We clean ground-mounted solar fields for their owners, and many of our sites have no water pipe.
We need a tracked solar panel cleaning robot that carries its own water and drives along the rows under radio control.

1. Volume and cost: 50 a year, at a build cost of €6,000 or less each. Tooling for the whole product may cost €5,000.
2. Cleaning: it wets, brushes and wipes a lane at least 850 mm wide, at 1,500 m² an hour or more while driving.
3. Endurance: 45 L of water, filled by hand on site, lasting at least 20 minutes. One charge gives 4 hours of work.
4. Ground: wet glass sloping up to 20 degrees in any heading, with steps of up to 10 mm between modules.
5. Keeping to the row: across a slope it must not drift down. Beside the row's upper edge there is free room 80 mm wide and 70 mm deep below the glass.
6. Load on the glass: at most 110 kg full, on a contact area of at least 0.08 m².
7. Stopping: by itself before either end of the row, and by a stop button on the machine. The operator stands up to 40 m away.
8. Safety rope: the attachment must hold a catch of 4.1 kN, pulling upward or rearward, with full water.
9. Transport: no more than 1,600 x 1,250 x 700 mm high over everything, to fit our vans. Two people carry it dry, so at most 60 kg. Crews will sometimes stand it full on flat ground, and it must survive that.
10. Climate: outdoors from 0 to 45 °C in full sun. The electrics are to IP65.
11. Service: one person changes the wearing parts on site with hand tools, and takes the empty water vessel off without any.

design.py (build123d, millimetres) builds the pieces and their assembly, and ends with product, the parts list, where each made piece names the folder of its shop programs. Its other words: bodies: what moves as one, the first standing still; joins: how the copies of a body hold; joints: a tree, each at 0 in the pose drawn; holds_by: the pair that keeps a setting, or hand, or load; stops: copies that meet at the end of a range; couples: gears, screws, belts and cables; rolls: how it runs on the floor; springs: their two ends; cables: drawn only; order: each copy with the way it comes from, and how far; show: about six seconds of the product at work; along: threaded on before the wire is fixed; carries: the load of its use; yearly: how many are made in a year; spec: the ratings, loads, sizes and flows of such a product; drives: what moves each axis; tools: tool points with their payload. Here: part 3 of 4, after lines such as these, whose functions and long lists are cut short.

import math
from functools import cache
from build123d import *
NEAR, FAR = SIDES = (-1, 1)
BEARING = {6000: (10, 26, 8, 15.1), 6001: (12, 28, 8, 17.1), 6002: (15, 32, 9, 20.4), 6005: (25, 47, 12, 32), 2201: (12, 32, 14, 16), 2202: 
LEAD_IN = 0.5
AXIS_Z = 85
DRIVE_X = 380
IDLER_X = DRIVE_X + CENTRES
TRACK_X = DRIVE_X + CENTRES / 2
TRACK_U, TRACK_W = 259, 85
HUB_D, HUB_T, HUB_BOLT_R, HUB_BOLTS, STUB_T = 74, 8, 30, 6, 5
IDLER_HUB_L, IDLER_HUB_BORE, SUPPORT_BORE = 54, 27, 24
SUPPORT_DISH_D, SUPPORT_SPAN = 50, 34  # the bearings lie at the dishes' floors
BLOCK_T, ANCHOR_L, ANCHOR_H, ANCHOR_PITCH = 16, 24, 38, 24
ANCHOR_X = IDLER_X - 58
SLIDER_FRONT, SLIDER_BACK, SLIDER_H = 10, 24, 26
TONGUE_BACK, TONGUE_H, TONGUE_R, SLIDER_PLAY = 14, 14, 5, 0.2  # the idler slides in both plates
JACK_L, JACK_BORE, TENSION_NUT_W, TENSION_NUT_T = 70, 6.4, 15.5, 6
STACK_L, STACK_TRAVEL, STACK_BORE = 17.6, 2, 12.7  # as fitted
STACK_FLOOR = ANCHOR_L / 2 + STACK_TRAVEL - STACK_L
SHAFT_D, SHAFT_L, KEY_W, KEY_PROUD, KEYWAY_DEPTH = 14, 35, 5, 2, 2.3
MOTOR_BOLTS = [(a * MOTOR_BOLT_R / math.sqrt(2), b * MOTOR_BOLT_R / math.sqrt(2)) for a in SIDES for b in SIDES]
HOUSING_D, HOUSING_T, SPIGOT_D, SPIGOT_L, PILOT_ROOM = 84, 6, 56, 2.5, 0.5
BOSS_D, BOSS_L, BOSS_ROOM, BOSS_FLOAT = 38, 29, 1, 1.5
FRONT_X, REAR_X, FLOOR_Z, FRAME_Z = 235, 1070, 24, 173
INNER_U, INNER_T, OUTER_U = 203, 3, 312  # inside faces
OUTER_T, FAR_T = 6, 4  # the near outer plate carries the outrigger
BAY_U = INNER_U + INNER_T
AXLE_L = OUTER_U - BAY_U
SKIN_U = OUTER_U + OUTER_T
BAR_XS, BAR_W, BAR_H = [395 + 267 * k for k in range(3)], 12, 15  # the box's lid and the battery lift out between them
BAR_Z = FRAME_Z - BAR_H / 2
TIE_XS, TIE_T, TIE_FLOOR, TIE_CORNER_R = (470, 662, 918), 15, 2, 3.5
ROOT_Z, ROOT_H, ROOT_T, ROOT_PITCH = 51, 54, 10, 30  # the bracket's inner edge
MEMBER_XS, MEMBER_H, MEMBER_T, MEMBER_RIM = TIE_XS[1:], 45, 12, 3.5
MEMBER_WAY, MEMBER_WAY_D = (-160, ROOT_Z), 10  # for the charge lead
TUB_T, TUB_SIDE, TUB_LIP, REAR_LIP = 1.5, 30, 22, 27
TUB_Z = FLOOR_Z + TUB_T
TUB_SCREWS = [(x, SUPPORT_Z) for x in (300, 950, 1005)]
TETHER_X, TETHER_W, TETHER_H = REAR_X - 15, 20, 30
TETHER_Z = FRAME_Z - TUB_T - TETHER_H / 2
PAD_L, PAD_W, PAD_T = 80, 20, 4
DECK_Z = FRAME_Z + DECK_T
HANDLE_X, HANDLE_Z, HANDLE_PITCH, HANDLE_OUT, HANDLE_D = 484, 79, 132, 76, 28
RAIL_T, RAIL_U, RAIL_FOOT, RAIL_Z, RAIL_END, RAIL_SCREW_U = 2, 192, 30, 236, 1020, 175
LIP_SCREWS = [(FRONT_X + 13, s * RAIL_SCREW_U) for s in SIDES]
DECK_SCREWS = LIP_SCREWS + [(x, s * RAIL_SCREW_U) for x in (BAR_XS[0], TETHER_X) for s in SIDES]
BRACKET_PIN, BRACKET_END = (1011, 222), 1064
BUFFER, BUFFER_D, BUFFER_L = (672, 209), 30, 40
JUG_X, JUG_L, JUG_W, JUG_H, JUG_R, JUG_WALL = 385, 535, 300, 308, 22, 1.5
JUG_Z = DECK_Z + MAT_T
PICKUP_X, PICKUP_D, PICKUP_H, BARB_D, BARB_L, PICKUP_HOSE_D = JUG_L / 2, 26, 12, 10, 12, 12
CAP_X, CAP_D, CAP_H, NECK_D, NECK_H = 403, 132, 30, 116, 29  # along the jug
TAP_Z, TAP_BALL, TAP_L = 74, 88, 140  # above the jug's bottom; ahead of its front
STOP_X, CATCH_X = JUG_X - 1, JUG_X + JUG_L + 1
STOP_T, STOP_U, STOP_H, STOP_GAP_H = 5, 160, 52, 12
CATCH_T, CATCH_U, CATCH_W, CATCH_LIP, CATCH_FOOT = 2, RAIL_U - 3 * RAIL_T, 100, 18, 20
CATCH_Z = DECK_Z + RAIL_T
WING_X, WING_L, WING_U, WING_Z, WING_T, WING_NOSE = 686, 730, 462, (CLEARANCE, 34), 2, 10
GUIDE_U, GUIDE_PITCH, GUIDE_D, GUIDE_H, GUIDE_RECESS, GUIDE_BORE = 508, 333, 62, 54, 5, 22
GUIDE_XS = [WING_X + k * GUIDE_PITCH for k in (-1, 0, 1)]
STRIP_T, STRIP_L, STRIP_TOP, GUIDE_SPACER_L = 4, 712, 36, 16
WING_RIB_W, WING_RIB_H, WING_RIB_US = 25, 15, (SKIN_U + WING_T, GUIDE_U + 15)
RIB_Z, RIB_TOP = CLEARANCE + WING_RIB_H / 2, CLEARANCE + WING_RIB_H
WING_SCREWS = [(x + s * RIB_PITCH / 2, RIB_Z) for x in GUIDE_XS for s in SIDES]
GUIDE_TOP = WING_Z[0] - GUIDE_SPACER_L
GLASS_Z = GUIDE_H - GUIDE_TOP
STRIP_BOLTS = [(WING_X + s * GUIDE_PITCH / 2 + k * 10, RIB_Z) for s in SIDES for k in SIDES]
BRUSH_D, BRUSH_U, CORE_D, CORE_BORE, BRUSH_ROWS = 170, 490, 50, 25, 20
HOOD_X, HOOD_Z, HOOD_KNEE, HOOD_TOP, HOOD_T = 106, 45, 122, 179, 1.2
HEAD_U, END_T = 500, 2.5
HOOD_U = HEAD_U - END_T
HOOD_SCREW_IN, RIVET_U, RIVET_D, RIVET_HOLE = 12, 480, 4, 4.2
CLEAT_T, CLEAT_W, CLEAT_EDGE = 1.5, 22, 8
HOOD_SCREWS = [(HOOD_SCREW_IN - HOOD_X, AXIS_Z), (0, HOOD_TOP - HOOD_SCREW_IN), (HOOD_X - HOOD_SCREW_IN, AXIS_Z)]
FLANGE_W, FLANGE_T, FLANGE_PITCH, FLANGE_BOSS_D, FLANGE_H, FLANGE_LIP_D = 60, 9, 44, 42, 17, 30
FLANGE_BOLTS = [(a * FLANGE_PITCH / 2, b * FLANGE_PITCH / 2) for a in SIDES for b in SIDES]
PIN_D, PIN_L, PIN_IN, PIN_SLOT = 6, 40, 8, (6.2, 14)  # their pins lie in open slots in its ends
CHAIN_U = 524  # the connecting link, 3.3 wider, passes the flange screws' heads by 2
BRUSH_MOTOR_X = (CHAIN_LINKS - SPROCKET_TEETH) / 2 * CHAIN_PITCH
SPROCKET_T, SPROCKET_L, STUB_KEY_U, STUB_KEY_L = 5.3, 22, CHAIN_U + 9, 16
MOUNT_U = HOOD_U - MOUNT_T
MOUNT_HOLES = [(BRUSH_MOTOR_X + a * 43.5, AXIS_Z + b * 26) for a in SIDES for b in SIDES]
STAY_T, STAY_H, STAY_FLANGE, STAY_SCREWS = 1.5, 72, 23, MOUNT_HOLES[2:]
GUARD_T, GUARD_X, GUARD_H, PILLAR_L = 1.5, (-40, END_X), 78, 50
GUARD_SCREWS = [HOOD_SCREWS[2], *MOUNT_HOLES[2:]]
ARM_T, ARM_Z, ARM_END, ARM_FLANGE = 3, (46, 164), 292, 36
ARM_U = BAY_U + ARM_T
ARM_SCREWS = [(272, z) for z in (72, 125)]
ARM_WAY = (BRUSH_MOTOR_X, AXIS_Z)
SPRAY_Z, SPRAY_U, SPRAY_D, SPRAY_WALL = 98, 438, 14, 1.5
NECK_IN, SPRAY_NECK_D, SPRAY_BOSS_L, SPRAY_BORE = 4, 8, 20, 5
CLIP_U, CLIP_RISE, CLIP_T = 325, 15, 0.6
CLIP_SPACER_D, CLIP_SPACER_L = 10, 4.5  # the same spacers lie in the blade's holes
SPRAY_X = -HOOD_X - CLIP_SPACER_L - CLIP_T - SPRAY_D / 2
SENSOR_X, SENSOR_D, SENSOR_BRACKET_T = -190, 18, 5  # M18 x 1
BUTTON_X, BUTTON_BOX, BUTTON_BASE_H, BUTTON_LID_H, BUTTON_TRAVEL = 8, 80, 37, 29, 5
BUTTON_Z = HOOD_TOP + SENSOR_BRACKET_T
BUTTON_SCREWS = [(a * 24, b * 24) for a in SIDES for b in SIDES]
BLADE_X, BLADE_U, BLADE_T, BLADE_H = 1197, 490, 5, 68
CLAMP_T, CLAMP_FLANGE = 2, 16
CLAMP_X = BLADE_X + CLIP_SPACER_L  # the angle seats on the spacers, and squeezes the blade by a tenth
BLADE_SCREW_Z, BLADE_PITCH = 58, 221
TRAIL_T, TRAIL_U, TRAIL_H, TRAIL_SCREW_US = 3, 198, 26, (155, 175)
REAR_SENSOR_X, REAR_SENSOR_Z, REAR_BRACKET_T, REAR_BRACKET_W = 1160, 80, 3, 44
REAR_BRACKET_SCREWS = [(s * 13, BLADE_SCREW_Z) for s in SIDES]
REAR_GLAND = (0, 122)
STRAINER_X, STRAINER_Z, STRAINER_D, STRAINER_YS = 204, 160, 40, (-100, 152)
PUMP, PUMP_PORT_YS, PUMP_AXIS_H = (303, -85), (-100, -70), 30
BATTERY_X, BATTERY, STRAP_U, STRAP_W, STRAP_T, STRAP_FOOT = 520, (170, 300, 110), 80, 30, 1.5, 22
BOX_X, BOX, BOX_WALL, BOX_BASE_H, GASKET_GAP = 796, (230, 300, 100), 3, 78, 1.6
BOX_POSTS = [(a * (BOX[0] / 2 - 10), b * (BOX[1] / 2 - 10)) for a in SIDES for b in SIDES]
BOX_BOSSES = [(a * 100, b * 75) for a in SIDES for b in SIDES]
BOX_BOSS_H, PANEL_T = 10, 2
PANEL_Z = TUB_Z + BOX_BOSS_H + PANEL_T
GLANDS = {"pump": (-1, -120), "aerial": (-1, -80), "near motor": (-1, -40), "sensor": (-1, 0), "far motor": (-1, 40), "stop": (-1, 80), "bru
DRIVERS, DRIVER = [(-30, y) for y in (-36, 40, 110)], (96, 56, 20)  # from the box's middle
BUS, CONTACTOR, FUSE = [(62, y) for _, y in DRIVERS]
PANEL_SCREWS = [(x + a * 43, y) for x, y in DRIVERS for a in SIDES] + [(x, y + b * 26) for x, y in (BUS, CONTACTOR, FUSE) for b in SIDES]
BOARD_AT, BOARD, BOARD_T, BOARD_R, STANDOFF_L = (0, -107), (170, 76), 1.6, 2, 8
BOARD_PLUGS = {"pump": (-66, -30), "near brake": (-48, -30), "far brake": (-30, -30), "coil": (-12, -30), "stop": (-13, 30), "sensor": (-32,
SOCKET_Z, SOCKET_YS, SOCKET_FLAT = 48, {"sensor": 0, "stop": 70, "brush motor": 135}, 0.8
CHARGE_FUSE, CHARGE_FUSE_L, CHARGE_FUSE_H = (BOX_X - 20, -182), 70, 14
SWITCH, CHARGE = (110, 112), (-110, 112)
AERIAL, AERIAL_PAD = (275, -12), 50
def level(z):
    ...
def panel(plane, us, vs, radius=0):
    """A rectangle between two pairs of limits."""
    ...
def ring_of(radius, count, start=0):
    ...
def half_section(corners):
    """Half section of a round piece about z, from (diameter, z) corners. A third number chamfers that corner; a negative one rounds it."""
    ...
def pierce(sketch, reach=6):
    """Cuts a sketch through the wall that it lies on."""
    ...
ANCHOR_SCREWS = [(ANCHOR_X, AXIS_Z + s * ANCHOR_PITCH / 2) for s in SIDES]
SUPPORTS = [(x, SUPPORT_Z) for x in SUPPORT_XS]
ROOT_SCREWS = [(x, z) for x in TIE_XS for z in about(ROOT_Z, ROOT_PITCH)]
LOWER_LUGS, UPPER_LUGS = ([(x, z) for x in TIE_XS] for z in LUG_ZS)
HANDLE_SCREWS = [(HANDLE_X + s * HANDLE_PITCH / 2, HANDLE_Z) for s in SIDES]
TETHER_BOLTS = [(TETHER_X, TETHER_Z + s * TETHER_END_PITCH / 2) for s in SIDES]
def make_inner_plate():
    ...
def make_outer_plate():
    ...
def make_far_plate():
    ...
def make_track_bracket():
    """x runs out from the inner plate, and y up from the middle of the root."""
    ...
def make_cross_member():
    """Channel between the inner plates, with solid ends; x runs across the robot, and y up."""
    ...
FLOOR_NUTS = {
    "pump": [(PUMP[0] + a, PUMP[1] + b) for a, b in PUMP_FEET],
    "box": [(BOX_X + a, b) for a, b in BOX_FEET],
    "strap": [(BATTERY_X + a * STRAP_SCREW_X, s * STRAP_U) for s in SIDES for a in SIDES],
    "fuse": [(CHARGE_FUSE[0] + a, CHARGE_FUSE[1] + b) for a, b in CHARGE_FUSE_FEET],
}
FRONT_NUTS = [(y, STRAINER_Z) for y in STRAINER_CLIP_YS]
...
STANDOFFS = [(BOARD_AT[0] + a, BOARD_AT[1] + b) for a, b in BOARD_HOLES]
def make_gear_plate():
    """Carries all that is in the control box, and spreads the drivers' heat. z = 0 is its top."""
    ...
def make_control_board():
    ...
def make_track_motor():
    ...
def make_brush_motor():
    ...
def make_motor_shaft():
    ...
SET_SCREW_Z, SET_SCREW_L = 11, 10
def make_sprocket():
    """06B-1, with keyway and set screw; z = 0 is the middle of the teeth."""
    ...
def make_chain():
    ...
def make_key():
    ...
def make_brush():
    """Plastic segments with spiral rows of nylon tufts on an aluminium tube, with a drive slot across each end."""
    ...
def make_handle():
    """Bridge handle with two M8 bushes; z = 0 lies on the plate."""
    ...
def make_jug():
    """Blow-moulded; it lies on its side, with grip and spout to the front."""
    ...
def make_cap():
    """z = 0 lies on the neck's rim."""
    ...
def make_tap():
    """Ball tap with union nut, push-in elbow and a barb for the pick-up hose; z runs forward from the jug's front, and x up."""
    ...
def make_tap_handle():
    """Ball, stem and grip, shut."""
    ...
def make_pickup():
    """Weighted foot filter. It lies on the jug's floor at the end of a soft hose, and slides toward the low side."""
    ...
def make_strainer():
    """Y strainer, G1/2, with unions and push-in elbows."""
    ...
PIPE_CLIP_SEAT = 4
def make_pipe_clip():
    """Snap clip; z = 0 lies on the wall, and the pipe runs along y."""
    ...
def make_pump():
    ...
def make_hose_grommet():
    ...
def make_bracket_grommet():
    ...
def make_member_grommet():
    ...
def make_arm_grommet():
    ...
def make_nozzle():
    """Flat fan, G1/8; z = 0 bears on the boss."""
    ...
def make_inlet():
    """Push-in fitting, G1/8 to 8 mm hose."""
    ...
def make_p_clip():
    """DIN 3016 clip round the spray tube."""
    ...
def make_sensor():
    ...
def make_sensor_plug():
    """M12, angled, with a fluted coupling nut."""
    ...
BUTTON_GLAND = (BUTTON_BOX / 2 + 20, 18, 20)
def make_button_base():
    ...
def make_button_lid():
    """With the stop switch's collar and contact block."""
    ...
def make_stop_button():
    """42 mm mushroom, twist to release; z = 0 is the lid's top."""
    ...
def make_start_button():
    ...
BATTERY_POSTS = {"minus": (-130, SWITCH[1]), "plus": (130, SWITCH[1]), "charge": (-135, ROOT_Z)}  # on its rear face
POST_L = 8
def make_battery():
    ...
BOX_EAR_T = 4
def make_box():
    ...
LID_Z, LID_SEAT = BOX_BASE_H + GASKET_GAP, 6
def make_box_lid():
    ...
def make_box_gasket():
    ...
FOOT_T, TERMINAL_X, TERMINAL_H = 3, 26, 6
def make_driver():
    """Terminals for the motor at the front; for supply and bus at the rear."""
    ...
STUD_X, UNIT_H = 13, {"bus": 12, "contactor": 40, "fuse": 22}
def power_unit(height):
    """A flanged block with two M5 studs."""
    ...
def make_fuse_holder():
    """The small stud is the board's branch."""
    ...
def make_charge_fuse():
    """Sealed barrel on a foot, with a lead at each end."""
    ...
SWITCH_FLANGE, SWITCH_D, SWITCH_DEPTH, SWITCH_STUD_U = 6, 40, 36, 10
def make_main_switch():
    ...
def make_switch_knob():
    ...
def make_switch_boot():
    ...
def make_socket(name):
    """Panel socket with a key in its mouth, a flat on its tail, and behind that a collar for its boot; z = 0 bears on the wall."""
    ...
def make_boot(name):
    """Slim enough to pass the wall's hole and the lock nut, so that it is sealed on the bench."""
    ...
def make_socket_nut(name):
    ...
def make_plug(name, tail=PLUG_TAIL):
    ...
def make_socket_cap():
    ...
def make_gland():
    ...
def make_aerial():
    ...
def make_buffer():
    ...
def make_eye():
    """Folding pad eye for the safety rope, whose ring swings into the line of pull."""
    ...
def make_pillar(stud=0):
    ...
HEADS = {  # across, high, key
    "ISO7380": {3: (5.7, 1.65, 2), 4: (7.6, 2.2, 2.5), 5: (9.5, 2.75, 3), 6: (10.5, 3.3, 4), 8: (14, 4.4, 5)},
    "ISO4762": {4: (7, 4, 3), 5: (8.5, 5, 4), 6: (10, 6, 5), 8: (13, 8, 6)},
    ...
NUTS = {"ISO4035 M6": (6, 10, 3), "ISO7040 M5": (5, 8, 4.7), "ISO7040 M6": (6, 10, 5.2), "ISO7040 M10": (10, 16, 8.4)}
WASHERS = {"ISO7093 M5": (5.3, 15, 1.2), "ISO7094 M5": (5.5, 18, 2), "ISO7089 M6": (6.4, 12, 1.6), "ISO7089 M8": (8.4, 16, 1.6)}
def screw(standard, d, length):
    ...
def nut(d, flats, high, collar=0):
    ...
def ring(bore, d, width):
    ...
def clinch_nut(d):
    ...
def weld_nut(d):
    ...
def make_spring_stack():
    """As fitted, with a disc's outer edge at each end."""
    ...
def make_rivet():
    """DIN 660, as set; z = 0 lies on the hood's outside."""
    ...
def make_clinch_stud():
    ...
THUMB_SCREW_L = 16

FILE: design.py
def make_thumb_screw():
    """DIN 464 M5."""
    with BuildPart() as p:
        revolve(half_section([(0, -THUMB_SCREW_L), (5, -THUMB_SCREW_L, 0.5), (5, 0), (10, 0), (10, 7.5), (20, 7.5, 0.4), (20, 11.5, 0.4), (0, 11.5)]), Axis.Z)
    return p.part


def make_standoff():
    return ring(3, 4.2, STANDOFF_L)


def make_pin():
    """ISO 8752 spring pin, 6.5 across when free; drawn as fitted, a little into its hole."""
    d = PIN_D + 0.04
    with BuildPart() as p:
        revolve(half_section([(3.6, 0), (d, 0, LEAD_IN), (d, PIN_L, LEAD_IN), (3.6, PIN_L)]), Axis.Z)
        pierce(panel(level(0), (-0.3, 0.3), (0, d)), PIN_L)
    return p.part


@cache
def standard(name):
    """A screw, nut or washer by its catalogue name."""
    kind, size = name.split()
    if kind in HEADS:
        return screw(kind, *map(int, size[1:].split("x")))
    if name in NUTS:
        return nut(*NUTS[name], collar=0.3 * NUTS[name][0] * (kind == "ISO7040"))
    return ring(*WASHERS[name]) if name in WASHERS else clinch_nut(int(size[1:]))


@cache
def inner_ring(number):
    bore, _, width, shoulder = BEARING[number]
    return ring(bore, shoulder, width)


@cache
def outer_ring(number):
    """With the balls and seals."""
    _, d, width, shoulder = BEARING[number]
    return ring(shoulder + 0.6, d, width)


def ball_rows(d, width):
    """Corners of a self-aligning bearing's two tracks, in a face of diameter d."""
    return [(d - 2 * sunk, z + k) for z in (0.3 * width, 0.7 * width) for k, sunk in ((-2, 0), (-1, 1), (1, 1), (2, 0))]


def aligning_inner(number):
    bore, _, width, shoulder = BEARING[number]
    with BuildPart() as p:
        revolve(half_section([(bore, 0), (shoulder, 0), *ball_rows(shoulder, width), (shoulder, width), (bore, width)]), Axis.Z)
    return p.part


def aligning_outer(number):
    """With the seals and both rows of balls."""
    _, d, width, shoulder = BEARING[number]
    with BuildPart() as p:
        revolve(half_section([(d, 0), (shoulder + 0.1, 0), *ball_rows(shoulder + 0.1, width), (shoulder + 0.1, width), (d, width)]), Axis.Z)
    return p.part


# ---------------------------------------------------------------- where each copy stands

UP, DOWN, AHEAD, BACK = (0, 0, 1), (0, 0, -1), (-1, 0, 0), (1, 0, 0)
HERE = [Location()]


def at(x, y, z, way=UP, mark=None):
    """Puts a piece's z along way, and its x along mark."""
    return Location(Plane((x, y, z), mark or (BACK if way[2] else UP), way))


def outward(u, spots, sides=SIDES, mark=None):
    return [at(x, s * u, z, (0, s, 0), mark) for s in sides for x, z in spots]


def inward(u, spots, sides=SIDES, mark=None):
    return [at(x, s * u, z, (0, -s, 0), mark) for s in sides for x, z in spots]


def upright(z, spots, way=UP, origin=(0, 0)):
    return [at(origin[0] + x, origin[1] + y, z, way) for x, y in spots]


def facing(x, spots, way):
    return [at(x, y, z, way) for y, z in spots]


def on_facet(offset):
    """At the arms' bolts on the hood's rear slope, outside it or inside."""
    return [at(*FACET.from_local_coords((*spot, offset)), FACET.z_dir * math.copysign(1, offset), FACET.x_dir) for spot in FACET_BOLTS]


def in_box_wall(depth, way):
    return [at(BOX_X + end * (BOX[0] / 2 - depth), y, AXIS_Z, (way * end, 0, 0)) for end, y in GLANDS.values()]


def both_ends(span, width, spots):
    """Two bearings in each roller; span is measured over both."""
    return [at(x, s * u, z, (0, s, 0)) for s in SIDES for x, z in spots for u in (TRACK_U - span / 2, TRACK_U + span / 2 - width)]


def spacers(length, span, spots):
    return [at(x, s * u, z, (0, s, 0)) for s in SIDES for x, z in spots for u in (TRACK_U - length / 2, TRACK_U + span / 2)]


def on_skins(spots, offset=0, mark=None):
    """On the outsides of both outer plates, which differ in thickness."""
    return [place for s in SIDES for place in outward(SKINS[s] + offset, spots, [s], mark)]


def on_plates(spots, offset=0):
    """On the side plates' faces that look away from the belt."""
    return inward(INNER_U - offset, spots, mark=BACK) + on_skins(spots, offset, BACK)


def on_tube(ports, radius):
    """Along the spray tube's ports, so far from its axis."""
    return [at(*(Vector(SPRAY_X, y, SPRAY_Z) + way * radius), way, tuple(Vector(0, 1, 0).cross(way))) for y, way in ports]


def on_front(name, way=AHEAD, depth=0):
    return facing(FRONT_X + depth, [(SOCKET_YS[name], SOCKET_Z)], way)


def hub_bolts(x):
    return [(x + b, AXIS_Z + a) for a, b in ring_of(HUB_BOLT_R, HUB_BOLTS)]


DRIVE, IDLER, BRUSH, BRUSH_MOTOR = [(DRIVE_X, AXIS_Z)], [(IDLER_X, AXIS_Z)], [(0, AXIS_Z)], [(BRUSH_MOTOR_X, AXIS_Z)]
GUIDES, IN_BOX = [(x, -GUIDE_U) for x in GUIDE_XS], (BOX_X, 0)
GUIDE_FOOT = GUIDE_TOP - GUIDE_H + GUIDE_RECESS
SKINS = {NEAR: SKIN_U, FAR: OUTER_U + FAR_T}
STACK_X = ANCHOR_X + STACK_FLOOR
JACKS = [(s * (INNER_U - BLOCK_T / 2), AXIS_Z) for s in SIDES] + [(s * (SKINS[s] + BLOCK_T / 2), AXIS_Z) for s in SIDES]
FLANGE_SPOTS = [(a, AXIS_Z + b) for a, b in FLANGE_BOLTS]
BOSS_TOP = NECK_IN + SPRAY_BOSS_L
BOARD_Z = PANEL_Z - PANEL_T + STANDOFF_L
BUTTON_TOP = BUTTON_Z + BUTTON_BASE_H + BUTTON_LID_H
SET_SCREW_R = SHAFT_D / 2 + KEY_PROUD + SET_SCREW_L

PLACES = {
    "Tub": HERE, "Deck": HERE, "Near rail": HERE, "Far rail": HERE, "Near bracket": HERE, "Far bracket": HERE, "Outrigger": HERE, "Roller rail": HERE,
    "Hood": HERE, "Near arm": HERE, "Far arm": HERE, "Chain guard": HERE, "Blade carrier": HERE, "Blade": HERE, "Blade clamp": HERE, "Motor stay": HERE, "Rear bracket": HERE,
    "Inner plate": [at(0, s * (INNER_U + INNER_T / 2), 0) for s in SIDES],
    "Outer plate": [at(0, NEAR * (OUTER_U + OUTER_T / 2), 0)],
    "Far plate": [at(0, FAR * (OUTER_U + FAR_T / 2), 0)],
    "Cross bar": [at(x, 0, BAR_Z, (0, 1, 0)) for x in BAR_XS],
    "Tether bar": [at(TETHER_X, 0, TETHER_Z, (0, 1, 0))],
    "Track bracket": [at(x - s * TIE_T / 2, s * BAY_U, ROOT_Z, (s, 0, 0), (0, s, 0)) for s in SIDES for x in TIE_XS],
    "Cross member": [at(x - MEMBER_T / 2, 0, ROOT_Z, BACK, (0, 1, 0)) for x in MEMBER_XS],
    "Member grommet": [at(x + MEMBER_T / 2 - TIE_FLOOR, *MEMBER_WAY, BACK) for x in MEMBER_XS],
    "Jug stop": [at(STOP_X, 0, DECK_Z)],
    "Jug catch": [at(CATCH_X, 0, CATCH_Z)],
    "Mat": [at(JUG_X, 0, DECK_Z)],
    "Handle": on_skins([(HANDLE_X, HANDLE_Z)], mark=BACK),
    "Track motor": outward(INNER_U, DRIVE),
    "Track motor shaft": outward(INNER_U, DRIVE),
    "Drive housing": outward(BAY_U, DRIVE),
    "Hub bearing": outward(HUB_BEARING_U, DRIVE),
    "Drive hub": outward(HUB_FACE_U, DRIVE),
    "Pulley": outward(TRACK_U, DRIVE + IDLER),
    "Drive stub": outward(STUB_FACE_U, DRIVE),
    "Stub bearing": outward(STUB_BEARING_U, DRIVE),
    "Bearing boss": outward(OUTER_U - BOSS_L, DRIVE),
    "Idler hub": outward(TRACK_U, IDLER),
    "Idler axle": outward(TRACK_U, IDLER),
    "Idler bearing": both_ends(IDLER_HUB_L, BEARING[6002][2], IDLER),
    "Idler spacer": spacers(IDLER_AXLE_L, IDLER_HUB_L, IDLER),
    "Support roller": outward(TRACK_U, SUPPORTS),
    "Roller axle": outward(TRACK_U, SUPPORTS),
    "Roller bearing": both_ends(SUPPORT_SPAN, BEARING[6001][2], SUPPORTS),

    "Roller spacer": spacers(AXLE_L, SUPPORT_SPAN, SUPPORTS),
    "Belt": outward(TRACK_U, [(TRACK_X, AXIS_Z)], mark=BACK),
    "Belt cover": outward(TRACK_U, [(TRACK_X, AXIS_Z)], mark=BACK),
    "Tension anchor": on_plates([(ANCHOR_X, AXIS_Z)]),
    "Tension slider": inward(BAY_U + SLIDER_PLAY, IDLER, mark=BACK),
    "Near slider": outward(OUTER_U - SLIDER_PLAY, IDLER, [NEAR], BACK),
    "Far slider": outward(OUTER_U - SLIDER_PLAY, IDLER, [FAR], BACK),
    "Spring stack": facing(STACK_X, JACKS, BACK),
    "Tension nut": facing(STACK_X + STACK_L, JACKS, BACK),
    "Outrigger rib": outward(WING_RIB_US[0], [(x, RIB_Z) for x in GUIDE_XS], [NEAR]),
    "Guide roller": upright(GUIDE_TOP, GUIDES),
    "Guide bearing": [at(x, y, z) for x, y in GUIDES for z in (GUIDE_FOOT, GUIDE_TOP - BEARING[6000][2])],
    "Guide stem": upright(GUIDE_FOOT, GUIDES),
    "Guide sleeve": upright(GUIDE_FOOT + BEARING[6000][2], GUIDES),
    "Guide spacer": upright(GUIDE_TOP, GUIDES),
    "Hood cleat": [plane.location * Pos(RIVET_U - HOOD_U, 0, HOOD_T) for plane in RIVETS],
    "Hood rivet": [at(*plane.origin, tuple(-plane.z_dir)) for plane in RIVETS],
    "End plate": [at(0, s * (HOOD_U + END_T / 2), 0) for s in SIDES],
    "Brush": outward(0, BRUSH, [FAR]),
    "Free stub": outward(BRUSH_U, BRUSH, [NEAR]),
    "Driven stub": outward(BRUSH_U, BRUSH, [FAR]),
    "Cross pin": upright(AXIS_Z - PIN_L / 2, [(0, s * (BRUSH_U - PIN_IN)) for s in SIDES]),
    "Brush housing": outward(HEAD_U, BRUSH),
    "Brush bearing": outward(HEAD_U, BRUSH),
    "Motor mount": outward(HOOD_U, BRUSH_MOTOR, [FAR], BACK),
    "Brush motor": outward(MOUNT_U, BRUSH_MOTOR, [FAR]),
    "Brush motor shaft": outward(MOUNT_U, BRUSH_MOTOR, [FAR], DOWN),
    "Key": outward(STUB_KEY_U, [(0, AXIS_Z + STUB_KEY_FLOOR)], [FAR]),
    "Sprocket": outward(CHAIN_U, BRUSH, [FAR]) + inward(CHAIN_U, BRUSH_MOTOR, [FAR], DOWN),
    "Chain": inward(CHAIN_U, BRUSH, [FAR], BACK),
    "Stud pillar": outward(HEAD_U, GUARD_SCREWS[:1], [FAR]),
    "Pillar": outward(HEAD_U, GUARD_SCREWS[1:], [FAR]),
    "Arm grommet": outward(BAY_U, [ARM_WAY], [FAR]),
    "Spray tube": [at(SPRAY_X, 0, SPRAY_Z)],
    "Spray boss": on_tube(SPRAY_PORTS, NECK_IN),
    "Spray plug": outward(SPRAY_U, [(SPRAY_X, SPRAY_Z)]),
    "Nozzle": on_tube(SPRAY_PORTS[:-1], BOSS_TOP),
    "Inlet fitting": on_tube(SPRAY_PORTS[-1:], BOSS_TOP),
    "Spray clip": upright(SPRAY_Z, [(SPRAY_X, s * CLIP_U) for s in SIDES]),
    "Clip spacer": facing(-HOOD_X, CLIP_SCREWS, AHEAD) + facing(BLADE_X, BLADE_SCREWS + BLADE_STUDS, BACK),
    "Blade stud": facing(CARRIER_X, BLADE_STUDS, BACK),
    "Sensor bracket": [at(0, 0, HOOD_TOP)],
    "Bracket grommet": [at(SPRAY_X, 0, HOOD_TOP)],
    "Edge sensor": [at(SENSOR_X, 0, HOOD_TOP), at(REAR_SENSOR_X, 0, REAR_SENSOR_Z)],
    "Sensor plug": [at(SENSOR_X, 0, HOOD_TOP), at(REAR_SENSOR_X, 0, REAR_SENSOR_Z, UP, AHEAD)],
    "Sensor nut": [at(SENSOR_X, 0, HOOD_TOP, DOWN), at(SENSOR_X, 0, BUTTON_Z), at(REAR_SENSOR_X, 0, REAR_SENSOR_Z, DOWN), at(REAR_SENSOR_X, 0, REAR_SENSOR_Z + REAR_BRACKET_T)],
    "Button base": [at(BUTTON_X, 0, BUTTON_Z)],
    "Button lid": [at(BUTTON_X, 0, BUTTON_Z + BUTTON_BASE_H)],
    "Stop button": [at(BUTTON_X, 0, BUTTON_TOP)],
    "Start button": facing(BUTTON_X - BUTTON_BOX / 2, [(0, BUTTON_Z + BUTTON_GLAND[2])], AHEAD),
    "Scraper arm": [at(0, 0, BLADE_SCREW_Z, way) for way in (DOWN, UP)],
    "Jug": [at(JUG_X, 0, JUG_Z)],
    "Cap": [at(JUG_X + CAP_X, 0, JUG_Z + JUG_H + NECK_H)],
    "Tap": [at(JUG_X, 0, JUG_Z + TAP_Z, AHEAD)],
    "Tap handle": [at(JUG_X - TAP_BALL, 0, JUG_Z + TAP_Z)],
    "Pickup": [at(JUG_X + PICKUP_X, 0, JUG_Z + JUG_WALL)],
    "Buffer": inward(RAIL_U - RAIL_T, [BUFFER]),
    "Strainer": [at(STRAINER_X, 0, STRAINER_Z)],
    "Pipe clip": facing(FRONT_X, FRONT_NUTS, AHEAD),
    "Pump": [at(*PUMP, TUB_Z)],
    "Hose grommet": facing(FRONT_X, [(y, PORT_Z) for y in PUMP_PORT_YS], BACK),
    "Battery": [at(BATTERY_X, 0, TUB_Z)],
    "Battery strap": upright(TUB_Z, [(BATTERY_X, s * STRAP_U) for s in SIDES]),
    "Control box": [at(*IN_BOX, TUB_Z)],
    "Box gasket": [at(*IN_BOX, TUB_Z + BOX_BASE_H)],
    "Box lid": [at(*IN_BOX, TUB_Z + LID_Z)],
    "Gland": in_box_wall(0, 1) + facing(REAR_X, [REAR_GLAND], BACK),
    "Gland nut": in_box_wall(BOX_WALL, -1) + facing(REAR_X - TUB_T, [REAR_GLAND], AHEAD),
    "Gear plate": [at(*IN_BOX, PANEL_Z)],
    "Standoff": upright(PANEL_Z - PANEL_T, STANDOFFS, origin=IN_BOX),
    "Control board": upright(BOARD_Z, [BOARD_AT], origin=IN_BOX),
    "Motor driver": upright(PANEL_Z, DRIVERS, origin=IN_BOX),
    "Bus block": upright(PANEL_Z, [BUS], origin=IN_BOX),
    "Contactor": upright(PANEL_Z, [CONTACTOR], origin=IN_BOX),
    "Fuse holder": upright(PANEL_Z, [FUSE], origin=IN_BOX),
    "Charge fuse": [at(*CHARGE_FUSE, TUB_Z)],
    "Main switch": [at(REAR_X, *SWITCH, BACK, (0, 1, 0))],
    "Switch knob": [at(REAR_X, *SWITCH, BACK, (0, 1, 0))],
    "Switch boot": [at(REAR_X, *SWITCH, BACK, (0, 1, 0))],
    "Socket": on_front("stop"), "Socket nut": on_front("stop", BACK, TUB_T), "Plug": on_front("stop"), "Socket boot": on_front("stop"),
    "Sensor socket": on_front("sensor"), "Sensor socket nut": on_front("sensor", BACK, TUB_T), "Sensor lead plug": on_front("sensor"), "Sensor socket boot": on_front("sensor"),
    "Motor socket": on_front("brush motor"), "Motor socket nut": on_front("brush motor", BACK, TUB_T), "Motor plug": on_front("brush motor"), "Motor socket boot": on_front("brush motor"),
    "Charge socket": facing(REAR_X, [CHARGE], BACK),
    "Charge socket nut": facing(REAR_X - TUB_T, [CHARGE], AHEAD),
    "Charge socket boot": facing(REAR_X, [CHARGE], BACK),
    "Socket cap": facing(REAR_X, [CHARGE], BACK),
    "Aerial": [at(*AERIAL, FRAME_Z)],
    "Aerial nut": [at(*AERIAL, FRAME_Z - TUB_T, DOWN)],
    "Tether eye": [at(TETHER_X, 0, FRAME_Z)],
    "Deck screw": upright(DECK_Z + RAIL_T, DECK_SCREWS),
    "Cleat nut": inward(HOOD_U - CLEAT_T, HOOD_SCREWS),
    "Hood nut": facing(HOOD_T - HOOD_X, CLIP_SCREWS, BACK),
    "Hood arm nut": facing(HOOD_X - HOOD_T, HOOD_BOLTS, AHEAD) + on_facet(-HOOD_T),
    "End plate nut": inward(HOOD_U, FLANGE_SPOTS),
}

# Name, catalogue size, places. All are A2 stainless steel, and each screw without a lock nut is set with medium thread-locker,
# but for those that are undone in service: at the arms' slots, the hood's ends, the straps and the lid.
FASTENERS = {
    "Tub nut": ("CLINCH M5", inward(INNER_U - TUB_T, TUB_SCREWS) + upright(FLOOR_Z, sum(FLOOR_NUTS.values(), []), DOWN) + upright(FRAME_Z - TUB_T, LIP_SCREWS, DOWN) + facing(FRONT_X + TUB_T, FRONT_NUTS, BACK) + facing(REAR_X - TUB_T, REAR_NUTS, AHEAD)),
    "Plate nut": ("CLINCH M6", inward(INNER_U, ARM_SCREWS)),
    "Deck nut": ("CLINCH M5", upright(FRAME_Z, STOP_SCREWS + CATCH_SCREWS + RAIL_SCREWS, DOWN)),
    "Bracket nut": ("CLINCH M5", inward(RAIL_U - 2 * RAIL_T, [BRACKET_PIN])),
    "Gear nut": ("CLINCH M4", upright(PANEL_Z - PANEL_T, PANEL_SCREWS, DOWN, IN_BOX)),
    "Rail nut": ("CLINCH M5", inward(WING_U - WING_T, STRIP_BOLTS, [NEAR])),
    "Stay nut": ("CLINCH M5", inward(BAY_U, STAY_SCREWS, [FAR])),
    "Clamp nut": ("CLINCH M5", facing(CLAMP_X + CLAMP_T, BLADE_SCREWS, BACK)),
    "Tub screw": ("ISO7380 M5x8", outward(BAY_U, TUB_SCREWS)),
    "Bar screw": ("ISO7380 M5x12", outward(BAY_U, [(x, BAR_Z) for x in BAR_XS])),
    "Tether bolt": ("ISO7380 M6x16", outward(BAY_U, TETHER_BOLTS)),
    "Rail screw": ("ISO7380 M5x8", upright(DECK_Z + RAIL_T, RAIL_SCREWS)),
    "Tether screw": ("ISO7380 M6x20", upright(FRAME_Z + PAD_T, TETHER_SCREWS)),
    "Stop screw": ("ISO7380 M5x10", upright(DECK_Z + STOP_T, STOP_SCREWS)),
    "Cradle screw": ("ISO7380 M5x8", upright(CATCH_Z + CATCH_T, CATCH_SCREWS) + outward(RAIL_U, [BRACKET_PIN])),
    "Buffer washer": ("ISO7089 M8", outward(RAIL_U, [BUFFER])),
    "Buffer bolt": ("ISO4017 M8x12", outward(RAIL_U + 1.6, [BUFFER])),
    "Housing screw": ("ISO4762 M5x20", outward(BAY_U + HOUSING_T, [(DRIVE_X + a, AXIS_Z + b) for a, b in MOTOR_BOLTS])),
    "Shaft washer": ("ISO7094 M5", outward(SHAFT_END_U, DRIVE)),
    "Shaft screw": ("ISO4762 M5x12", outward(SHAFT_END_U + WASHERS["ISO7094 M5"][2], DRIVE)),
    "Hub screw": ("ISO4762 M5x25", outward(STUB_FACE_U + STUB_T, hub_bolts(DRIVE_X))),
    "Idler washer": ("ISO7093 M5", outward(STUB_FACE_U, hub_bolts(IDLER_X))),
    "Idler screw": ("ISO7380 M5x20", outward(STUB_FACE_U + WASHERS["ISO7093 M5"][2], hub_bolts(IDLER_X))),
    "Inner axle screw": ("ISO7380 M6x16", inward(INNER_U - TUB_T, SUPPORTS)),
    "Outer axle screw": ("ISO7380 M6x16", on_skins(SUPPORTS)),
    "Root screw": ("ISO4762 M6x25", outward(BAY_U + ROOT_T, ROOT_SCREWS)),
    "Root nut": ("ISO7040 M6", inward(INNER_U - TUB_T, ROOT_SCREWS[:1]) + inward(INNER_U, ROOT_SCREWS[1:2])),
    "Lug screw": ("ISO7380 M6x16", on_skins(UPPER_LUGS) + outward(SKINS[FAR], LOWER_LUGS, [FAR])),
    "Lower lug screw": ("ISO7380 M6x20", outward(SKIN_U + WING_T, LOWER_LUGS, [NEAR])),
    "Boss screw": ("ISO7380 M8x16", on_skins(DRIVE)),
    "Handle screw": ("ISO7380 M8x16", inward(OUTER_U, HANDLE_SCREWS)),
    "Anchor screw": ("ISO7380 M5x16", outward(BAY_U, ANCHOR_SCREWS) + inward(OUTER_U, ANCHOR_SCREWS)),
    "Slider screw": ("ISO7380 M8x35", on_plates(IDLER, BLOCK_T)),
    "Jack screw": (f"ISO4017 M6x{JACK_L}", facing(IDLER_X - SLIDER_FRONT - JACK_L, JACKS, AHEAD)),
    "Jack nut": ("ISO4035 M6", facing(STACK_X + STACK_L + TENSION_NUT_T, JACKS, BACK)),
    "Outrigger screw": ("ISO7380 M6x20", inward(OUTER_U, WING_SCREWS, [NEAR])),
    "Rail washer": ("ISO7093 M5", outward(WING_U + STRIP_T, STRIP_BOLTS, [NEAR])),
    "Rail bolt": ("ISO4017 M5x10", outward(WING_U + STRIP_T + WASHERS["ISO7093 M5"][2], STRIP_BOLTS, [NEAR])),
    "Stem nut": ("ISO7040 M10", upright(RIB_TOP, GUIDES)),
    "Hood screw": ("ISO7380 M5x8", outward(HEAD_U, HOOD_SCREWS)[:-1]),
    "Flange screw": ("ISO7380 M5x16", outward(HEAD_U + FLANGE_T, FLANGE_SPOTS)),
    "Reducer screw": ("ISO10642 M5x16", outward(HOOD_U, [(BRUSH_MOTOR_X + a, AXIS_Z + b) for a, b in MOTOR_BOLTS], [FAR])),
    "Mount screw": ("ISO4017 M5x16", inward(MOUNT_U, MOUNT_HOLES[:2], [FAR]) + inward(MOUNT_U - STAY_T, STAY_SCREWS, [FAR])),
    "Stay screw": ("ISO7380 M5x8", outward(ARM_U + STAY_T, STAY_SCREWS, [FAR])),
    "Mount nut": ("ISO7040 M5", outward(HEAD_U, MOUNT_HOLES[:2], [FAR])),
    "Set screw": (f"ISO4026 M5x{SET_SCREW_L}", [at(0, CHAIN_U + SET_SCREW_Z, AXIS_Z + SET_SCREW_R), at(BRUSH_MOTOR_X, CHAIN_U - SET_SCREW_Z, AXIS_Z - SET_SCREW_R, DOWN)]),
    "Guard screw": ("ISO7380 M5x8", outward(HEAD_U + PILLAR_L + GUARD_T, GUARD_SCREWS, [FAR])),
    "Arm bolt": ("ISO7380 M6x10", facing(HOOD_X + ARM_T, HOOD_BOLTS, BACK) + on_facet(ARM_T)),
    "Arm washer": ("ISO7089 M6", outward(ARM_U, ARM_SCREWS)),
    "Arm screw": ("ISO4762 M6x12", outward(ARM_U + 1.6, ARM_SCREWS)),
    "Button screw": ("ISO7380 M5x16", upright(HOOD_TOP - HOOD_T, BUTTON_SCREWS, DOWN, (BUTTON_X, 0))),
    "Clip screw": ("ISO7380 M5x12", facing(-HOOD_X - CLIP_SPACER_L - 2 * CLIP_T, CLIP_SCREWS, AHEAD)),
    "Blade screw": ("ISO7380 M5x12", facing(CARRIER_X, BLADE_SCREWS[::2], AHEAD)),
    "Carrier screw": ("ISO7380 M5x16", facing(CARRIER_X - TRAIL_T, BLADE_SCREWS[1::2], AHEAD)),
    "Blade nut": ("ISO7040 M5", facing(CLAMP_X + CLAMP_T, BLADE_STUDS, BACK)),
    "Scraper screw": ("ISO7380 M5x8", facing(REAR_X + TRAIL_T, TRAIL_SCREWS, BACK)),
    "Bracket screw": ("ISO7380 M5x8", facing(REAR_X + REAR_BRACKET_T, REAR_BRACKET_SCREWS, BACK)),
    "Pipe clip screw": ("ISO7380 M5x8", facing(FRONT_X - PIPE_CLIP_SEAT, FRONT_NUTS, AHEAD)),
    "Pump screw": ("ISO7380 M5x8", upright(TUB_Z + 3, FLOOR_NUTS["pump"])),
    "Fuse screw": ("ISO7380 M5x8", upright(TUB_Z + FOOT_T, FLOOR_NUTS["fuse"])),
    "Box screw": ("ISO7380 M5x8", upright(TUB_Z + BOX_EAR_T, FLOOR_NUTS["box"])),
    "Strap screw": ("ISO7380 M5x6", upright(TUB_Z + STRAP_T, FLOOR_NUTS["strap"])),
    "Switch screw": ("ISO7380 M5x10", facing(REAR_X + SWITCH_FLANGE, SWITCH_SCREWS, BACK)),
    "Gear plate screw": ("ISO7380 M4x8", upright(PANEL_Z, BOX_BOSSES, origin=IN_BOX)),
    "Gear screw": ("ISO7380 M4x8", upright(PANEL_Z + FOOT_T, PANEL_SCREWS, origin=IN_BOX)),
    "Board screw": ("ISO7380 M3x6", upright(BOARD_Z + BOARD_T, STANDOFFS, origin=IN_BOX)),
    "Lid screw": ("ISO4762 M4x16", upright(TUB_Z + LID_Z + LID_SEAT, BOX_POSTS, origin=IN_BOX)),
}
# All are the stainless 2RS kind, with a rubber seal on both sides.
BEARINGS = {"Hub bearing": 6005, "Idler bearing": 6002, "Roller bearing": 6001, "Guide bearing": 6000}
PLACES |= {name: places for name, (_, places) in FASTENERS.items()}
PLACES |= {f"{name} {ring_name}": PLACES[name] for name in (*BEARINGS, "Stub bearing", "Brush bearing") for ring_name in ("inner", "outer")}


def placed(name, part=None):
    part = part or standard(FASTENERS[name][0])
    return [Pos(0, 0, GLASS_Z) * place * part for place in PLACES[name]]


if __name__ == "__main__":
    assembly = Compound(children=[
        *placed("Tub", make_tub()),  # Tub
        *placed("Deck", make_deck()),  # Deck
        *placed("Near rail", make_near_rail()),  # Near rail
        *placed("Far rail", make_far_rail()),  # Far rail
        *placed("Near bracket", make_near_bracket()),  # Near bracket
        *placed("Far bracket", make_far_bracket()),  # Far bracket
        *placed("Outrigger", make_outrigger()),  # Outrigger
        *placed("Roller rail", make_roller_rail()),  # Roller rail
        *placed("Hood", make_hood()),  # Hood
        *placed("Hood cleat", make_hood_cleat()),  # Hood cleat
        *placed("Hood rivet", make_rivet()),  # Hood rivet
        *placed("Near arm", make_near_arm()),  # Near arm
        *placed("Far arm", make_far_arm()),  # Far arm
        *placed("Chain guard", make_chain_guard()),  # Chain guard
        *placed("Blade carrier", make_blade_carrier()),  # Blade carrier
        *placed("Blade", make_blade()),  # Blade
        *placed("Blade clamp", make_blade_clamp()),  # Blade clamp
        *placed("Inner plate", make_inner_plate()),  # Inner plate
        *placed("Outer plate", make_outer_plate()),  # Outer plate
        *placed("Far plate", make_far_plate()),  # Far plate
        *placed("Cross bar", make_cross_bar()),  # Cross bar
        *placed("Tether bar", make_tether_bar()),  # Tether bar
        *placed("Track bracket", make_track_bracket()),  # Track bracket
        *placed("Cross member", make_cross_member()),  # Cross member
        *placed("Member grommet", make_member_grommet()),  # Member grommet
        *placed("Jug stop", make_jug_stop()),  # Jug stop
        *placed("Jug catch", make_jug_catch()),  # Jug catch
        *placed("Mat", make_mat()),  # Mat
        *placed("Handle", make_handle()),  # Handle
        *placed("Track motor", make_track_motor()),  # Track motor
        *placed("Track motor shaft", make_motor_shaft()),  # Track motor shaft
        *placed("Drive housing", make_drive_housing()),  # Drive housing
        *placed("Drive hub", make_drive_hub()),  # Drive hub
        *placed("Pulley", make_pulley()),  # Pulley
        *placed("Drive stub", make_drive_stub()),  # Drive stub
        *placed("Bearing boss", make_bearing_boss()),  # Bearing boss
        *placed("Idler hub", make_idler_hub()),  # Idler hub
        *placed("Idler axle", make_idler_axle()),  # Idler axle
        *placed("Idler spacer", make_idler_spacer()),  # Idler spacer
        *placed("Support roller", make_support_roller()),  # Support roller
        *placed("Roller axle", make_roller_axle()),  # Roller axle
        *placed("Roller spacer", make_roller_spacer()),  # Roller spacer
        *placed("Belt", make_belt()),  # Belt
        *placed("Belt cover", make_belt_cover()),  # Belt cover
        *placed("Tension anchor", make_tension_anchor()),  # Tension anchor
        *placed("Tension slider", make_tension_slider()),  # Tension slider
        *placed("Near slider", make_near_slider()),  # Near slider
        *placed("Far slider", make_far_slider()),  # Far slider
        *placed("Spring stack", make_spring_stack()),  # Spring stack
        *placed("Tension nut", make_tension_nut()),  # Tension nut
        *placed("Outrigger rib", make_outrigger_rib()),  # Outrigger rib
        *placed("Guide roller", make_guide_roller()),  # Guide roller
        *placed("Guide stem", make_guide_stem()),  # Guide stem
        *placed("Guide sleeve", make_guide_sleeve()),  # Guide sleeve
        *placed("Guide spacer", make_guide_spacer()),  # Guide spacer
        *placed("End plate", make_end_plate()),  # End plate
        *placed("Brush", make_brush()),  # Brush
        *placed("Free stub", make_free_stub()),  # Free stub
        *placed("Driven stub", make_driven_stub()),  # Driven stub
        *placed("Cross pin", make_pin()),  # Cross pin
        *placed("Brush housing", make_brush_housing()),  # Brush housing
        *placed("Motor mount", make_motor_mount()),  # Motor mount
        *placed("Motor stay", make_motor_stay()),  # Motor stay
        *placed("Brush motor", make_brush_motor()),  # Brush motor
        *placed("Brush motor shaft", make_motor_shaft()),  # Brush motor shaft
        *placed("Key", make_key()),  # Key
        *placed("Sprocket", make_sprocket()),  # Sprocket
        *placed("Chain", make_chain()),  # Chain
        *placed("Stud pillar", make_pillar(stud=8)),  # Stud pillar
        *placed("Pillar", make_pillar()),  # Pillar
        *placed("Arm grommet", make_arm_grommet()),  # Arm grommet
        *placed("Spray tube", make_spray_tube()),  # Spray tube
        *placed("Spray boss", make_spray_boss()),  # Spray boss
        *placed("Spray plug", make_spray_plug()),  # Spray plug
        *placed("Nozzle", make_nozzle()),  # Nozzle
        *placed("Inlet fitting", make_inlet()),  # Inlet fitting
        *placed("Spray clip", make_p_clip()),  # Spray clip
        *placed("Clip spacer", make_clip_spacer()),  # Clip spacer
        *placed("Sensor bracket", make_sensor_bracket()),  # Sensor bracket
        *placed("Bracket grommet", make_bracket_grommet()),  # Bracket grommet
        *placed("Edge sensor", make_sensor()),  # Edge sensor
        *placed("Sensor plug", make_sensor_plug()),  # Sensor plug
        *placed("Sensor nut", nut(SENSOR_D, 24, 4)),  # Sensor nut
        *placed("Button base", make_button_base()),  # Button base
        *placed("Button lid", make_button_lid()),  # Button lid
        *placed("Stop button", make_stop_button()),  # Stop button
        *placed("Start button", make_start_button()),  # Start button
        *placed("Scraper arm", make_scraper_arm()),  # Scraper arm
        *placed("Rear bracket", make_rear_bracket()),  # Rear bracket
        *placed("Jug", make_jug()),  # Jug
        *placed("Cap", make_cap()),  # Cap
        *placed("Tap", make_tap()),  # Tap
        *placed("Tap handle", make_tap_handle()),  # Tap handle
        *placed("Pickup", make_pickup()),  # Pickup
        *placed("Buffer", make_buffer()),  # Buffer
        *placed("Strainer", make_strainer()),  # Strainer
        *placed("Pipe clip", make_pipe_clip()),  # Pipe clip
        *placed("Pump", make_pump()),  # Pump
        *placed("Hose grommet", make_hose_grommet()),  # Hose grommet
        *placed("Battery", make_battery()),  # Battery
        *placed("Battery strap", make_battery_strap()),  # Battery strap
        *placed("Control box", make_box()),  # Control box
        *placed("Box gasket", make_box_gasket()),  # Box gasket
        *placed("Box lid", make_box_lid()),  # Box lid
        *placed("Gland", make_gland()),  # Gland
        *placed("Gland nut", nut(16, 20, 5)),  # Gland nut
        *placed("Gear plate", make_gear_plate()),  # Gear plate
        *placed("Standoff", make_standoff()),  # Standoff
        *placed("Control board", make_control_board()),  # Control board
        *placed("Motor driver", make_driver()),  # Motor driver

        *placed("Bus block", power_unit(UNIT_H["bus"])),  # Bus block
        *placed("Contactor", power_unit(UNIT_H["contactor"])),  # Contactor
        *placed("Fuse holder", make_fuse_holder()),  # Fuse holder
        *placed("Charge fuse", make_charge_fuse()),  # Charge fuse
        *placed("Main switch", make_main_switch()),  # Main switch
        *placed("Switch knob", make_switch_knob()),  # Switch knob
        *placed("Switch boot", make_switch_boot()),  # Switch boot
        *placed("Socket", make_socket("stop")),  # Socket
        *placed("Socket nut", make_socket_nut("stop")),  # Socket nut
        *placed("Socket boot", make_boot("stop")),  # Socket boot
        *placed("Plug", make_plug("stop")),  # Plug
        *placed("Sensor socket", make_socket("sensor")),  # Sensor socket
        *placed("Sensor socket nut", make_socket_nut("sensor")),  # Sensor socket nut
        *placed("Sensor socket boot", make_boot("sensor")),  # Sensor socket boot
        *placed("Sensor lead plug", make_plug("sensor")),  # Sensor lead plug
        *placed("Motor socket", make_socket("brush motor")),  # Motor socket
        *placed("Motor socket nut", make_socket_nut("brush motor")),  # Motor socket nut
        *placed("Motor socket boot", make_boot("brush motor")),  # Motor socket boot
        *placed("Motor plug", make_plug("brush motor")),  # Motor plug
        *placed("Charge socket", make_socket("charge")),  # Charge socket
        *placed("Charge socket nut", make_socket_nut("charge")),  # Charge socket nut
        *placed("Charge socket boot", make_boot("charge")),  # Charge socket boot
        *placed("Socket cap", make_socket_cap()),  # Socket cap
        *placed("Aerial", make_aerial()),  # Aerial
        *placed("Aerial nut", nut(12, 17, 4)),  # Aerial nut
        *placed("Tether eye", make_eye()),  # Tether eye
        *placed("Tub nut"),  # Tub nut
        *placed("Plate nut"),  # Plate nut
        *placed("Deck nut"),  # Deck nut
        *placed("Bracket nut"),  # Bracket nut
        *placed("Gear nut"),  # Gear nut
        *placed("Rail nut"),  # Rail nut
        *placed("Stay nut"),  # Stay nut
        *placed("Hood nut", weld_nut(5)),  # Hood nut
        *placed("Cleat nut", weld_nut(5)),  # Cleat nut
        *placed("Hood arm nut", weld_nut(6)),  # Hood arm nut
        *placed("End plate nut", weld_nut(5)),  # End plate nut
        *placed("Clamp nut"),  # Clamp nut
        *placed("Tub screw"),  # Tub screw
        *placed("Bar screw"),  # Bar screw
        *placed("Tether bolt"),  # Tether bolt
        *placed("Deck screw", make_thumb_screw()),  # Deck screw
        *placed("Rail screw"),  # Rail screw
        *placed("Tether screw"),  # Tether screw
        *placed("Cradle screw"),  # Cradle screw
        *placed("Stop screw"),  # Stop screw
        *placed("Buffer washer"),  # Buffer washer
        *placed("Buffer bolt"),  # Buffer bolt
        *placed("Housing screw"),  # Housing screw
        *placed("Shaft washer"),  # Shaft washer
        *placed("Shaft screw"),  # Shaft screw
        *placed("Hub screw"),  # Hub screw
        *placed("Idler washer"),  # Idler washer
        *placed("Idler screw"),  # Idler screw
        *placed("Inner axle screw"),  # Inner axle screw
        *placed("Outer axle screw"),  # Outer axle screw
        *placed("Root screw"),  # Root screw
        *placed("Root nut"),  # Root nut
        *placed("Lug screw"),  # Lug screw
        *placed("Lower lug screw"),  # Lower lug screw
        *placed("Boss screw"),  # Boss screw
        *placed("Handle screw"),  # Handle screw
        *placed("Anchor screw"),  # Anchor screw
        *placed("Slider screw"),  # Slider screw
        *placed("Jack screw"),  # Jack screw
        *placed("Jack nut"),  # Jack nut
        *placed("Outrigger screw"),  # Outrigger screw
        *placed("Rail washer"),  # Rail washer
        *placed("Rail bolt"),  # Rail bolt
        *placed("Stem nut"),  # Stem nut
        *placed("Hood screw"),  # Hood screw
        *placed("Flange screw"),  # Flange screw
        *placed("Reducer screw"),  # Reducer screw
        *placed("Mount screw"),  # Mount screw
        *placed("Stay screw"),  # Stay screw
        *placed("Mount nut"),  # Mount nut
        *placed("Set screw"),  # Set screw
        *placed("Guard screw"),  # Guard screw
        *placed("Arm bolt"),  # Arm bolt
        *placed("Arm washer"),  # Arm washer
        *placed("Arm screw"),  # Arm screw
        *placed("Button screw"),  # Button screw
        *placed("Clip screw"),  # Clip screw
        *placed("Blade screw"),  # Blade screw
        *placed("Carrier screw"),  # Carrier screw
        *placed("Blade stud", make_clinch_stud()),  # Blade stud
        *placed("Blade nut"),  # Blade nut
        *placed("Scraper screw"),  # Scraper screw
        *placed("Bracket screw"),  # Bracket screw
        *placed("Pipe clip screw"),  # Pipe clip screw
        *placed("Pump screw"),  # Pump screw
        *placed("Fuse screw"),  # Fuse screw
        *placed("Box screw"),  # Box screw
        *placed("Strap screw"),  # Strap screw
        *placed("Switch screw"),  # Switch screw
        *placed("Gear plate screw"),  # Gear plate screw
        *placed("Gear screw"),  # Gear screw
        *placed("Board screw"),  # Board screw
        *placed("Lid screw"),  # Lid screw
        *placed("Hub bearing inner", inner_ring(6005)),  # Hub bearing inner
        *placed("Hub bearing outer", outer_ring(6005)),  # Hub bearing outer
        *placed("Stub bearing inner", aligning_inner(2201)),  # Stub bearing inner
        *placed("Stub bearing outer", aligning_outer(2201)),  # Stub bearing outer
        *placed("Idler bearing inner", inner_ring(6002)),  # Idler bearing inner
        *placed("Idler bearing outer", outer_ring(6002)),  # Idler bearing outer
        *placed("Roller bearing inner", inner_ring(6001)),  # Roller bearing inner
        *placed("Roller bearing outer", outer_ring(6001)),  # Roller bearing outer
        *placed("Guide bearing inner", inner_ring(6000)),  # Guide bearing inner
        *placed("Guide bearing outer", outer_ring(6000)),  # Guide bearing outer
        *placed("Brush bearing inner", aligning_inner(2202)),  # Brush bearing inner
        *placed("Brush bearing outer", aligning_outer(2202)),  # Brush bearing outer
    ])


# ---------------------------------------------------------------- the product

def point(x, y, z):
    """From a height above the glass to the assembly's frame."""
    return [round(v, 2) for v in (x, y, z + GLASS_Z)]


def every(*names, on=None):
    """The copies of these pieces; on: only those of that side."""
    return [f"{name}-{k}" for name in names for k, place in enumerate(PLACES[name], 1) if on is None or place.position.Y * on > 0]


def one(name, on=None):
    return every(name, on=on)[0]


def way_of(copy):
    name, _, k = copy.rpartition("-")
    return tuple(round(v, 3) for v in Plane(PLACES[name][int(k) - 1]).z_dir)


def put(copies, way=UP, travel=200):
    return {"put": [copies] if isinstance(copies, str) else copies, "from": list(way), "travel": travel}


def drive_in(copies, travel=30):
    """Screws, nuts and the like go in along their own axes."""
    return [put([c for c in copies if way_of(c) == way], way, travel) for way in dict.fromkeys(map(way_of, copies))]


def from_inside(copies, travel=30, shift=0):
    """The same within the tub or the outrigger's reach, which they enter from above; shift takes them past lips and bars."""
    return [{"put": step["put"], "path": [[travel * v for v in step["from"]], *([[shift, 0, 0]] if shift else []), [0, 0, 200]]} for step in drive_in(copies)]


def group(name, first, *steps):
    return {"group": name, "steps": [{"put": [first] if isinstance(first, str) else first}, *steps]}


def rings(name, k):
    return [f"{name} inner-{k}", f"{name} outer-{k}"]


def track_steps(s):
    """Builds one side's plates, pulleys and rollers on the bench."""
    n, k, out, back = NAMES[s], SIDES.index(s), (0, s, 0), (0, -s, 0)
    idler_pulley = every("Pulley", on=s)[1]
    inner_anchor, outer_anchor = every("Tension anchor", on=s)
    anchor_screws, spacer_copies, axles = every("Anchor screw", on=s), every("Roller spacer", on=s), every("Roller axle", on=s)
    steps = [
        group(f"{n} inner plate", one("Inner plate", s), *drive_in(every("Plate nut", on=s)), put(inner_anchor, back, 20), *drive_in(anchor_screws[:2]),
              put(every("Track motor", "Track motor shaft", on=s), back, 50), put(one("Drive housing", s), out, 50), *drive_in(every("Housing screw", on=s))),
        group(f"{n} hub", one("Drive hub", s), put(rings("Hub bearing", k + 1), back, 20)),
        group(f"{n} stub", one("Drive stub", s), put(rings("Stub bearing", k + 1), out, 20)),
        group(f"{n} idler", one("Idler hub", s), put(rings("Idler bearing", 2 * k + 1), back, 20), put(one("Idler axle", s), out, 120), put(rings("Idler bearing", 2 * k + 2), out, 50),
              put(idler_pulley, out, 120), *drive_in(every("Idler washer", on=s), 50), *drive_in(every("Idler screw", on=s), 50), put(f"Idler spacer-{2 * k + 1}", back, 40), put(f"Idler spacer-{2 * k + 2}", out, 40)),
    ]
    for j, roller in enumerate(every("Support roller", on=s)):
        first = 6 * k + 2 * j + 1
        steps.append(group(f"{n} roller {j + 1}", roller, put(rings("Roller bearing", first), back, 20), put(axles[j], out, 120), put(rings("Roller bearing", first + 1), out, 40),
                           put(spacer_copies[2 * j], back, 30), put(spacer_copies[2 * j + 1], out, 30)))
    wing = [put("@outrigger", out, 30), put(every("Outrigger rib"), DOWN, 30), *drive_in(every("Outrigger screw")),
            *[put(f"@guide {j}", DOWN, 50) for j in (1, 2, 3)], *drive_in(every("Stem nut"))] if s == NEAR else []
    return steps + [
        group(f"{n} outer plate", every("Outer plate", "Far plate", on=s), put(one("Handle", s), out, 20), *drive_in(every("Handle screw", on=s)),
              put(one("Bearing boss", s), back, 20), *drive_in(every("Boss screw", on=s)), put(outer_anchor, out, 20), *drive_in(anchor_screws[2:]), *wing),
    ]


def fit_wheels(s):
    n, out = NAMES[s], (0, s, 0)
    return [
        put(every("Track bracket", on=s), out, 30), *drive_in(every("Root screw", on=s), 110), *from_inside(every("Root nut", on=s)),
        put(f"@{n} idler", out, 30), *from_inside([one("Tension slider", s)], 20, -15), *from_inside([one("Slider screw", s)], 40),
        *[put(f"@{n} roller {j}", out, 30) for j in (1, 2, 3)], *from_inside(every("Inner axle screw", on=s)),
    ]


def close_track(s):
    n, out = NAMES[s], (0, s, 0)
    wing = [{"put": every("Lower lug screw"), "path": [[0, 25 * s, 0], [0, 0, -30]]}, put("Roller rail-1", UP, 30), *drive_in(every("Rail washer"), 10), *drive_in(every("Rail bolt"))] if s == NEAR else []
    return [
        put(f"@{n} hub", out, 60), *drive_in(every("Shaft washer", on=s), 40), *drive_in(every("Shaft screw", on=s), 40),
        put(one("Pulley", s), out, 60), put(f"@{n} stub", out, 60), *drive_in(every("Hub screw", on=s), 50),
        {"put": every("Belt", "Belt cover", on=s), "in_place": "wound"},  # endless: it is slipped over the rims from the side, with the idler at the front of its slots
        put(f"@{n} outer plate", out, 50), *from_inside(every("Outer axle screw", on=s), 100), *drive_in(every("Lug screw", on=s), 20), *wing,
        put(every("Near slider", "Far slider", on=s), out, 20), *drive_in(every("Slider screw", on=s)[1:], 40),
    ]


def fit_jacks(pair, enter):
    """The springs go into their anchors; each screw passes through them and both its nuts."""
    return [step for name, travel in (("Spring stack", STACK_L), ("Tension nut", 5), ("Jack nut", 5), ("Jack screw", JACK_L + 5)) for step in enter(every(name)[pair], travel)]


def head_end(s, *more):
    """An end plate with its stub and bearing, which plugs into the brush as one."""
    n, k, out = NAMES[s], SIDES.index(s) + 1, (0, s, 0)
    return [
        group(f"{n} brush stub", every("Free stub", "Driven stub", on=s), put(rings("Brush bearing", k), out, 45)),
        group(f"{n} end", one("End plate", s), *drive_in(every("End plate nut", on=s), 5), put(f"@{n} brush stub", out, 60), put(one("Brush housing", s), out, 60),
              *drive_in(every("Flange screw", on=s)), put(one("Cross pin", s), UP, 50), *more),
    ]


def fit_sensor(k):
    return [put(f"Edge sensor-{k}", UP, 50), *drive_in(every("Sensor nut")[2 * k - 2: 2 * k], 45), put(f"Sensor plug-{k}", UP, 20)]


def cable(d, finish, *corners, sweep=4):
    """A lead along straight runs, with a bend of sweep diameters at each corner. A corner on the head says so."""
    points, bodies = [Vector(*c[:3]) for c in corners], [c[3] if len(c) > 3 else "frame" for c in corners]
    runs = [b - a for a, b in zip(points, points[1:])]
    room = [run.length * (0.98 if k in (0, len(runs) - 1) else 0.49) for k, run in enumerate(runs)]
    stations = [(bodies[0], points[0], runs[0])]
    for k, (a, b) in enumerate(zip(runs, runs[1:])):
        cut = min(room[k], room[k + 1], sweep * d * math.tan(math.radians(a.get_angle(b)) / 2))
        stations += [(bodies[k + 1], points[k + 1] - a.normalized() * cut, a), (bodies[k + 1], points[k + 1] + b.normalized() * cut, b)]
    stations.append((bodies[-1], points[-1], runs[-1]))
    return {"d": d, "finish": finish, "through": [[body, point(*p), [round(v, 3) for v in way.normalized()]] for body, p, way in stations]}


def jumper(d, finish, a, b, z):
    """A wire that arches from one terminal to another."""
    return cable(d, finish, a, (*a[:2], z), (*b[:2], z), b, sweep=3.2)


def gland(name, beyond):
    """A point on a gland's axis, so far outside the box's wall."""
    way, y = GLANDS[name]
    return BOX_X + way * (BOX[0] / 2 + beyond), y, AXIS_Z


def into_box(name, terminal):
    """The last corners of a lead that comes in by a gland; two of them climb over the track motors' leads."""
    over = (*terminal[:2], {"stop": 116, "sensor": 104}.get(name, AXIS_Z))
    return [over, terminal] if terminal[1] == GLANDS[name][1] else [gland(name, -16), over, terminal]


def on_board(name):
    return BOX_X + BOARD_AT[0] + BOARD_PLUGS[name][0], BOARD_AT[1] + BOARD_PLUGS[name][1], BOARD_Z + BOARD_T


def on_driver(k, end, across_by=0):
    return BOX_X + DRIVERS[k][0] + end * TERMINAL_X, DRIVERS[k][1] + across_by, PANEL_Z + DRIVER[2] + TERMINAL_H


def on_stud(name, end, across_by=0):
    x, y = {"bus": BUS, "contactor": CONTACTOR, "fuse": FUSE}[name]
    return BOX_X + x + end * STUD_X, y + across_by, PANEL_Z + UNIT_H[name] + TERMINAL_H


def on_battery(name, beyond=0):
    return BATTERY_X + BATTERY[0] / 2 + POST_L + beyond, *BATTERY_POSTS[name]


def beside_box(name):
    """From a battery post to the channel between the box and the side plate."""
    y, z = BATTERY_POSTS[name]
    return [on_battery(name), on_battery(name, 17), (BOX_X - BOX[0] / 2 - 20, math.copysign(BOX[1] / 2 + 15, y), z)]


LANES = {"sensor": 160, "far motor": 170, "stop": 180, "brush motor": 190, "near motor": -170, "aerial": -180, "pump": -190}


def round_battery(name, z, terminal):
    """Along its lane beside the battery, from the height z; then across behind it, and into the box."""
    y = LANES[name]
    turn = gland(name, 47 + 0.8 * (190 - abs(y)))
    return [(BATTERY_X - 50, y, z), (BATTERY_X + 20, y, AXIS_Z), (turn[0], y, AXIS_Z), turn, *into_box(name, terminal)]
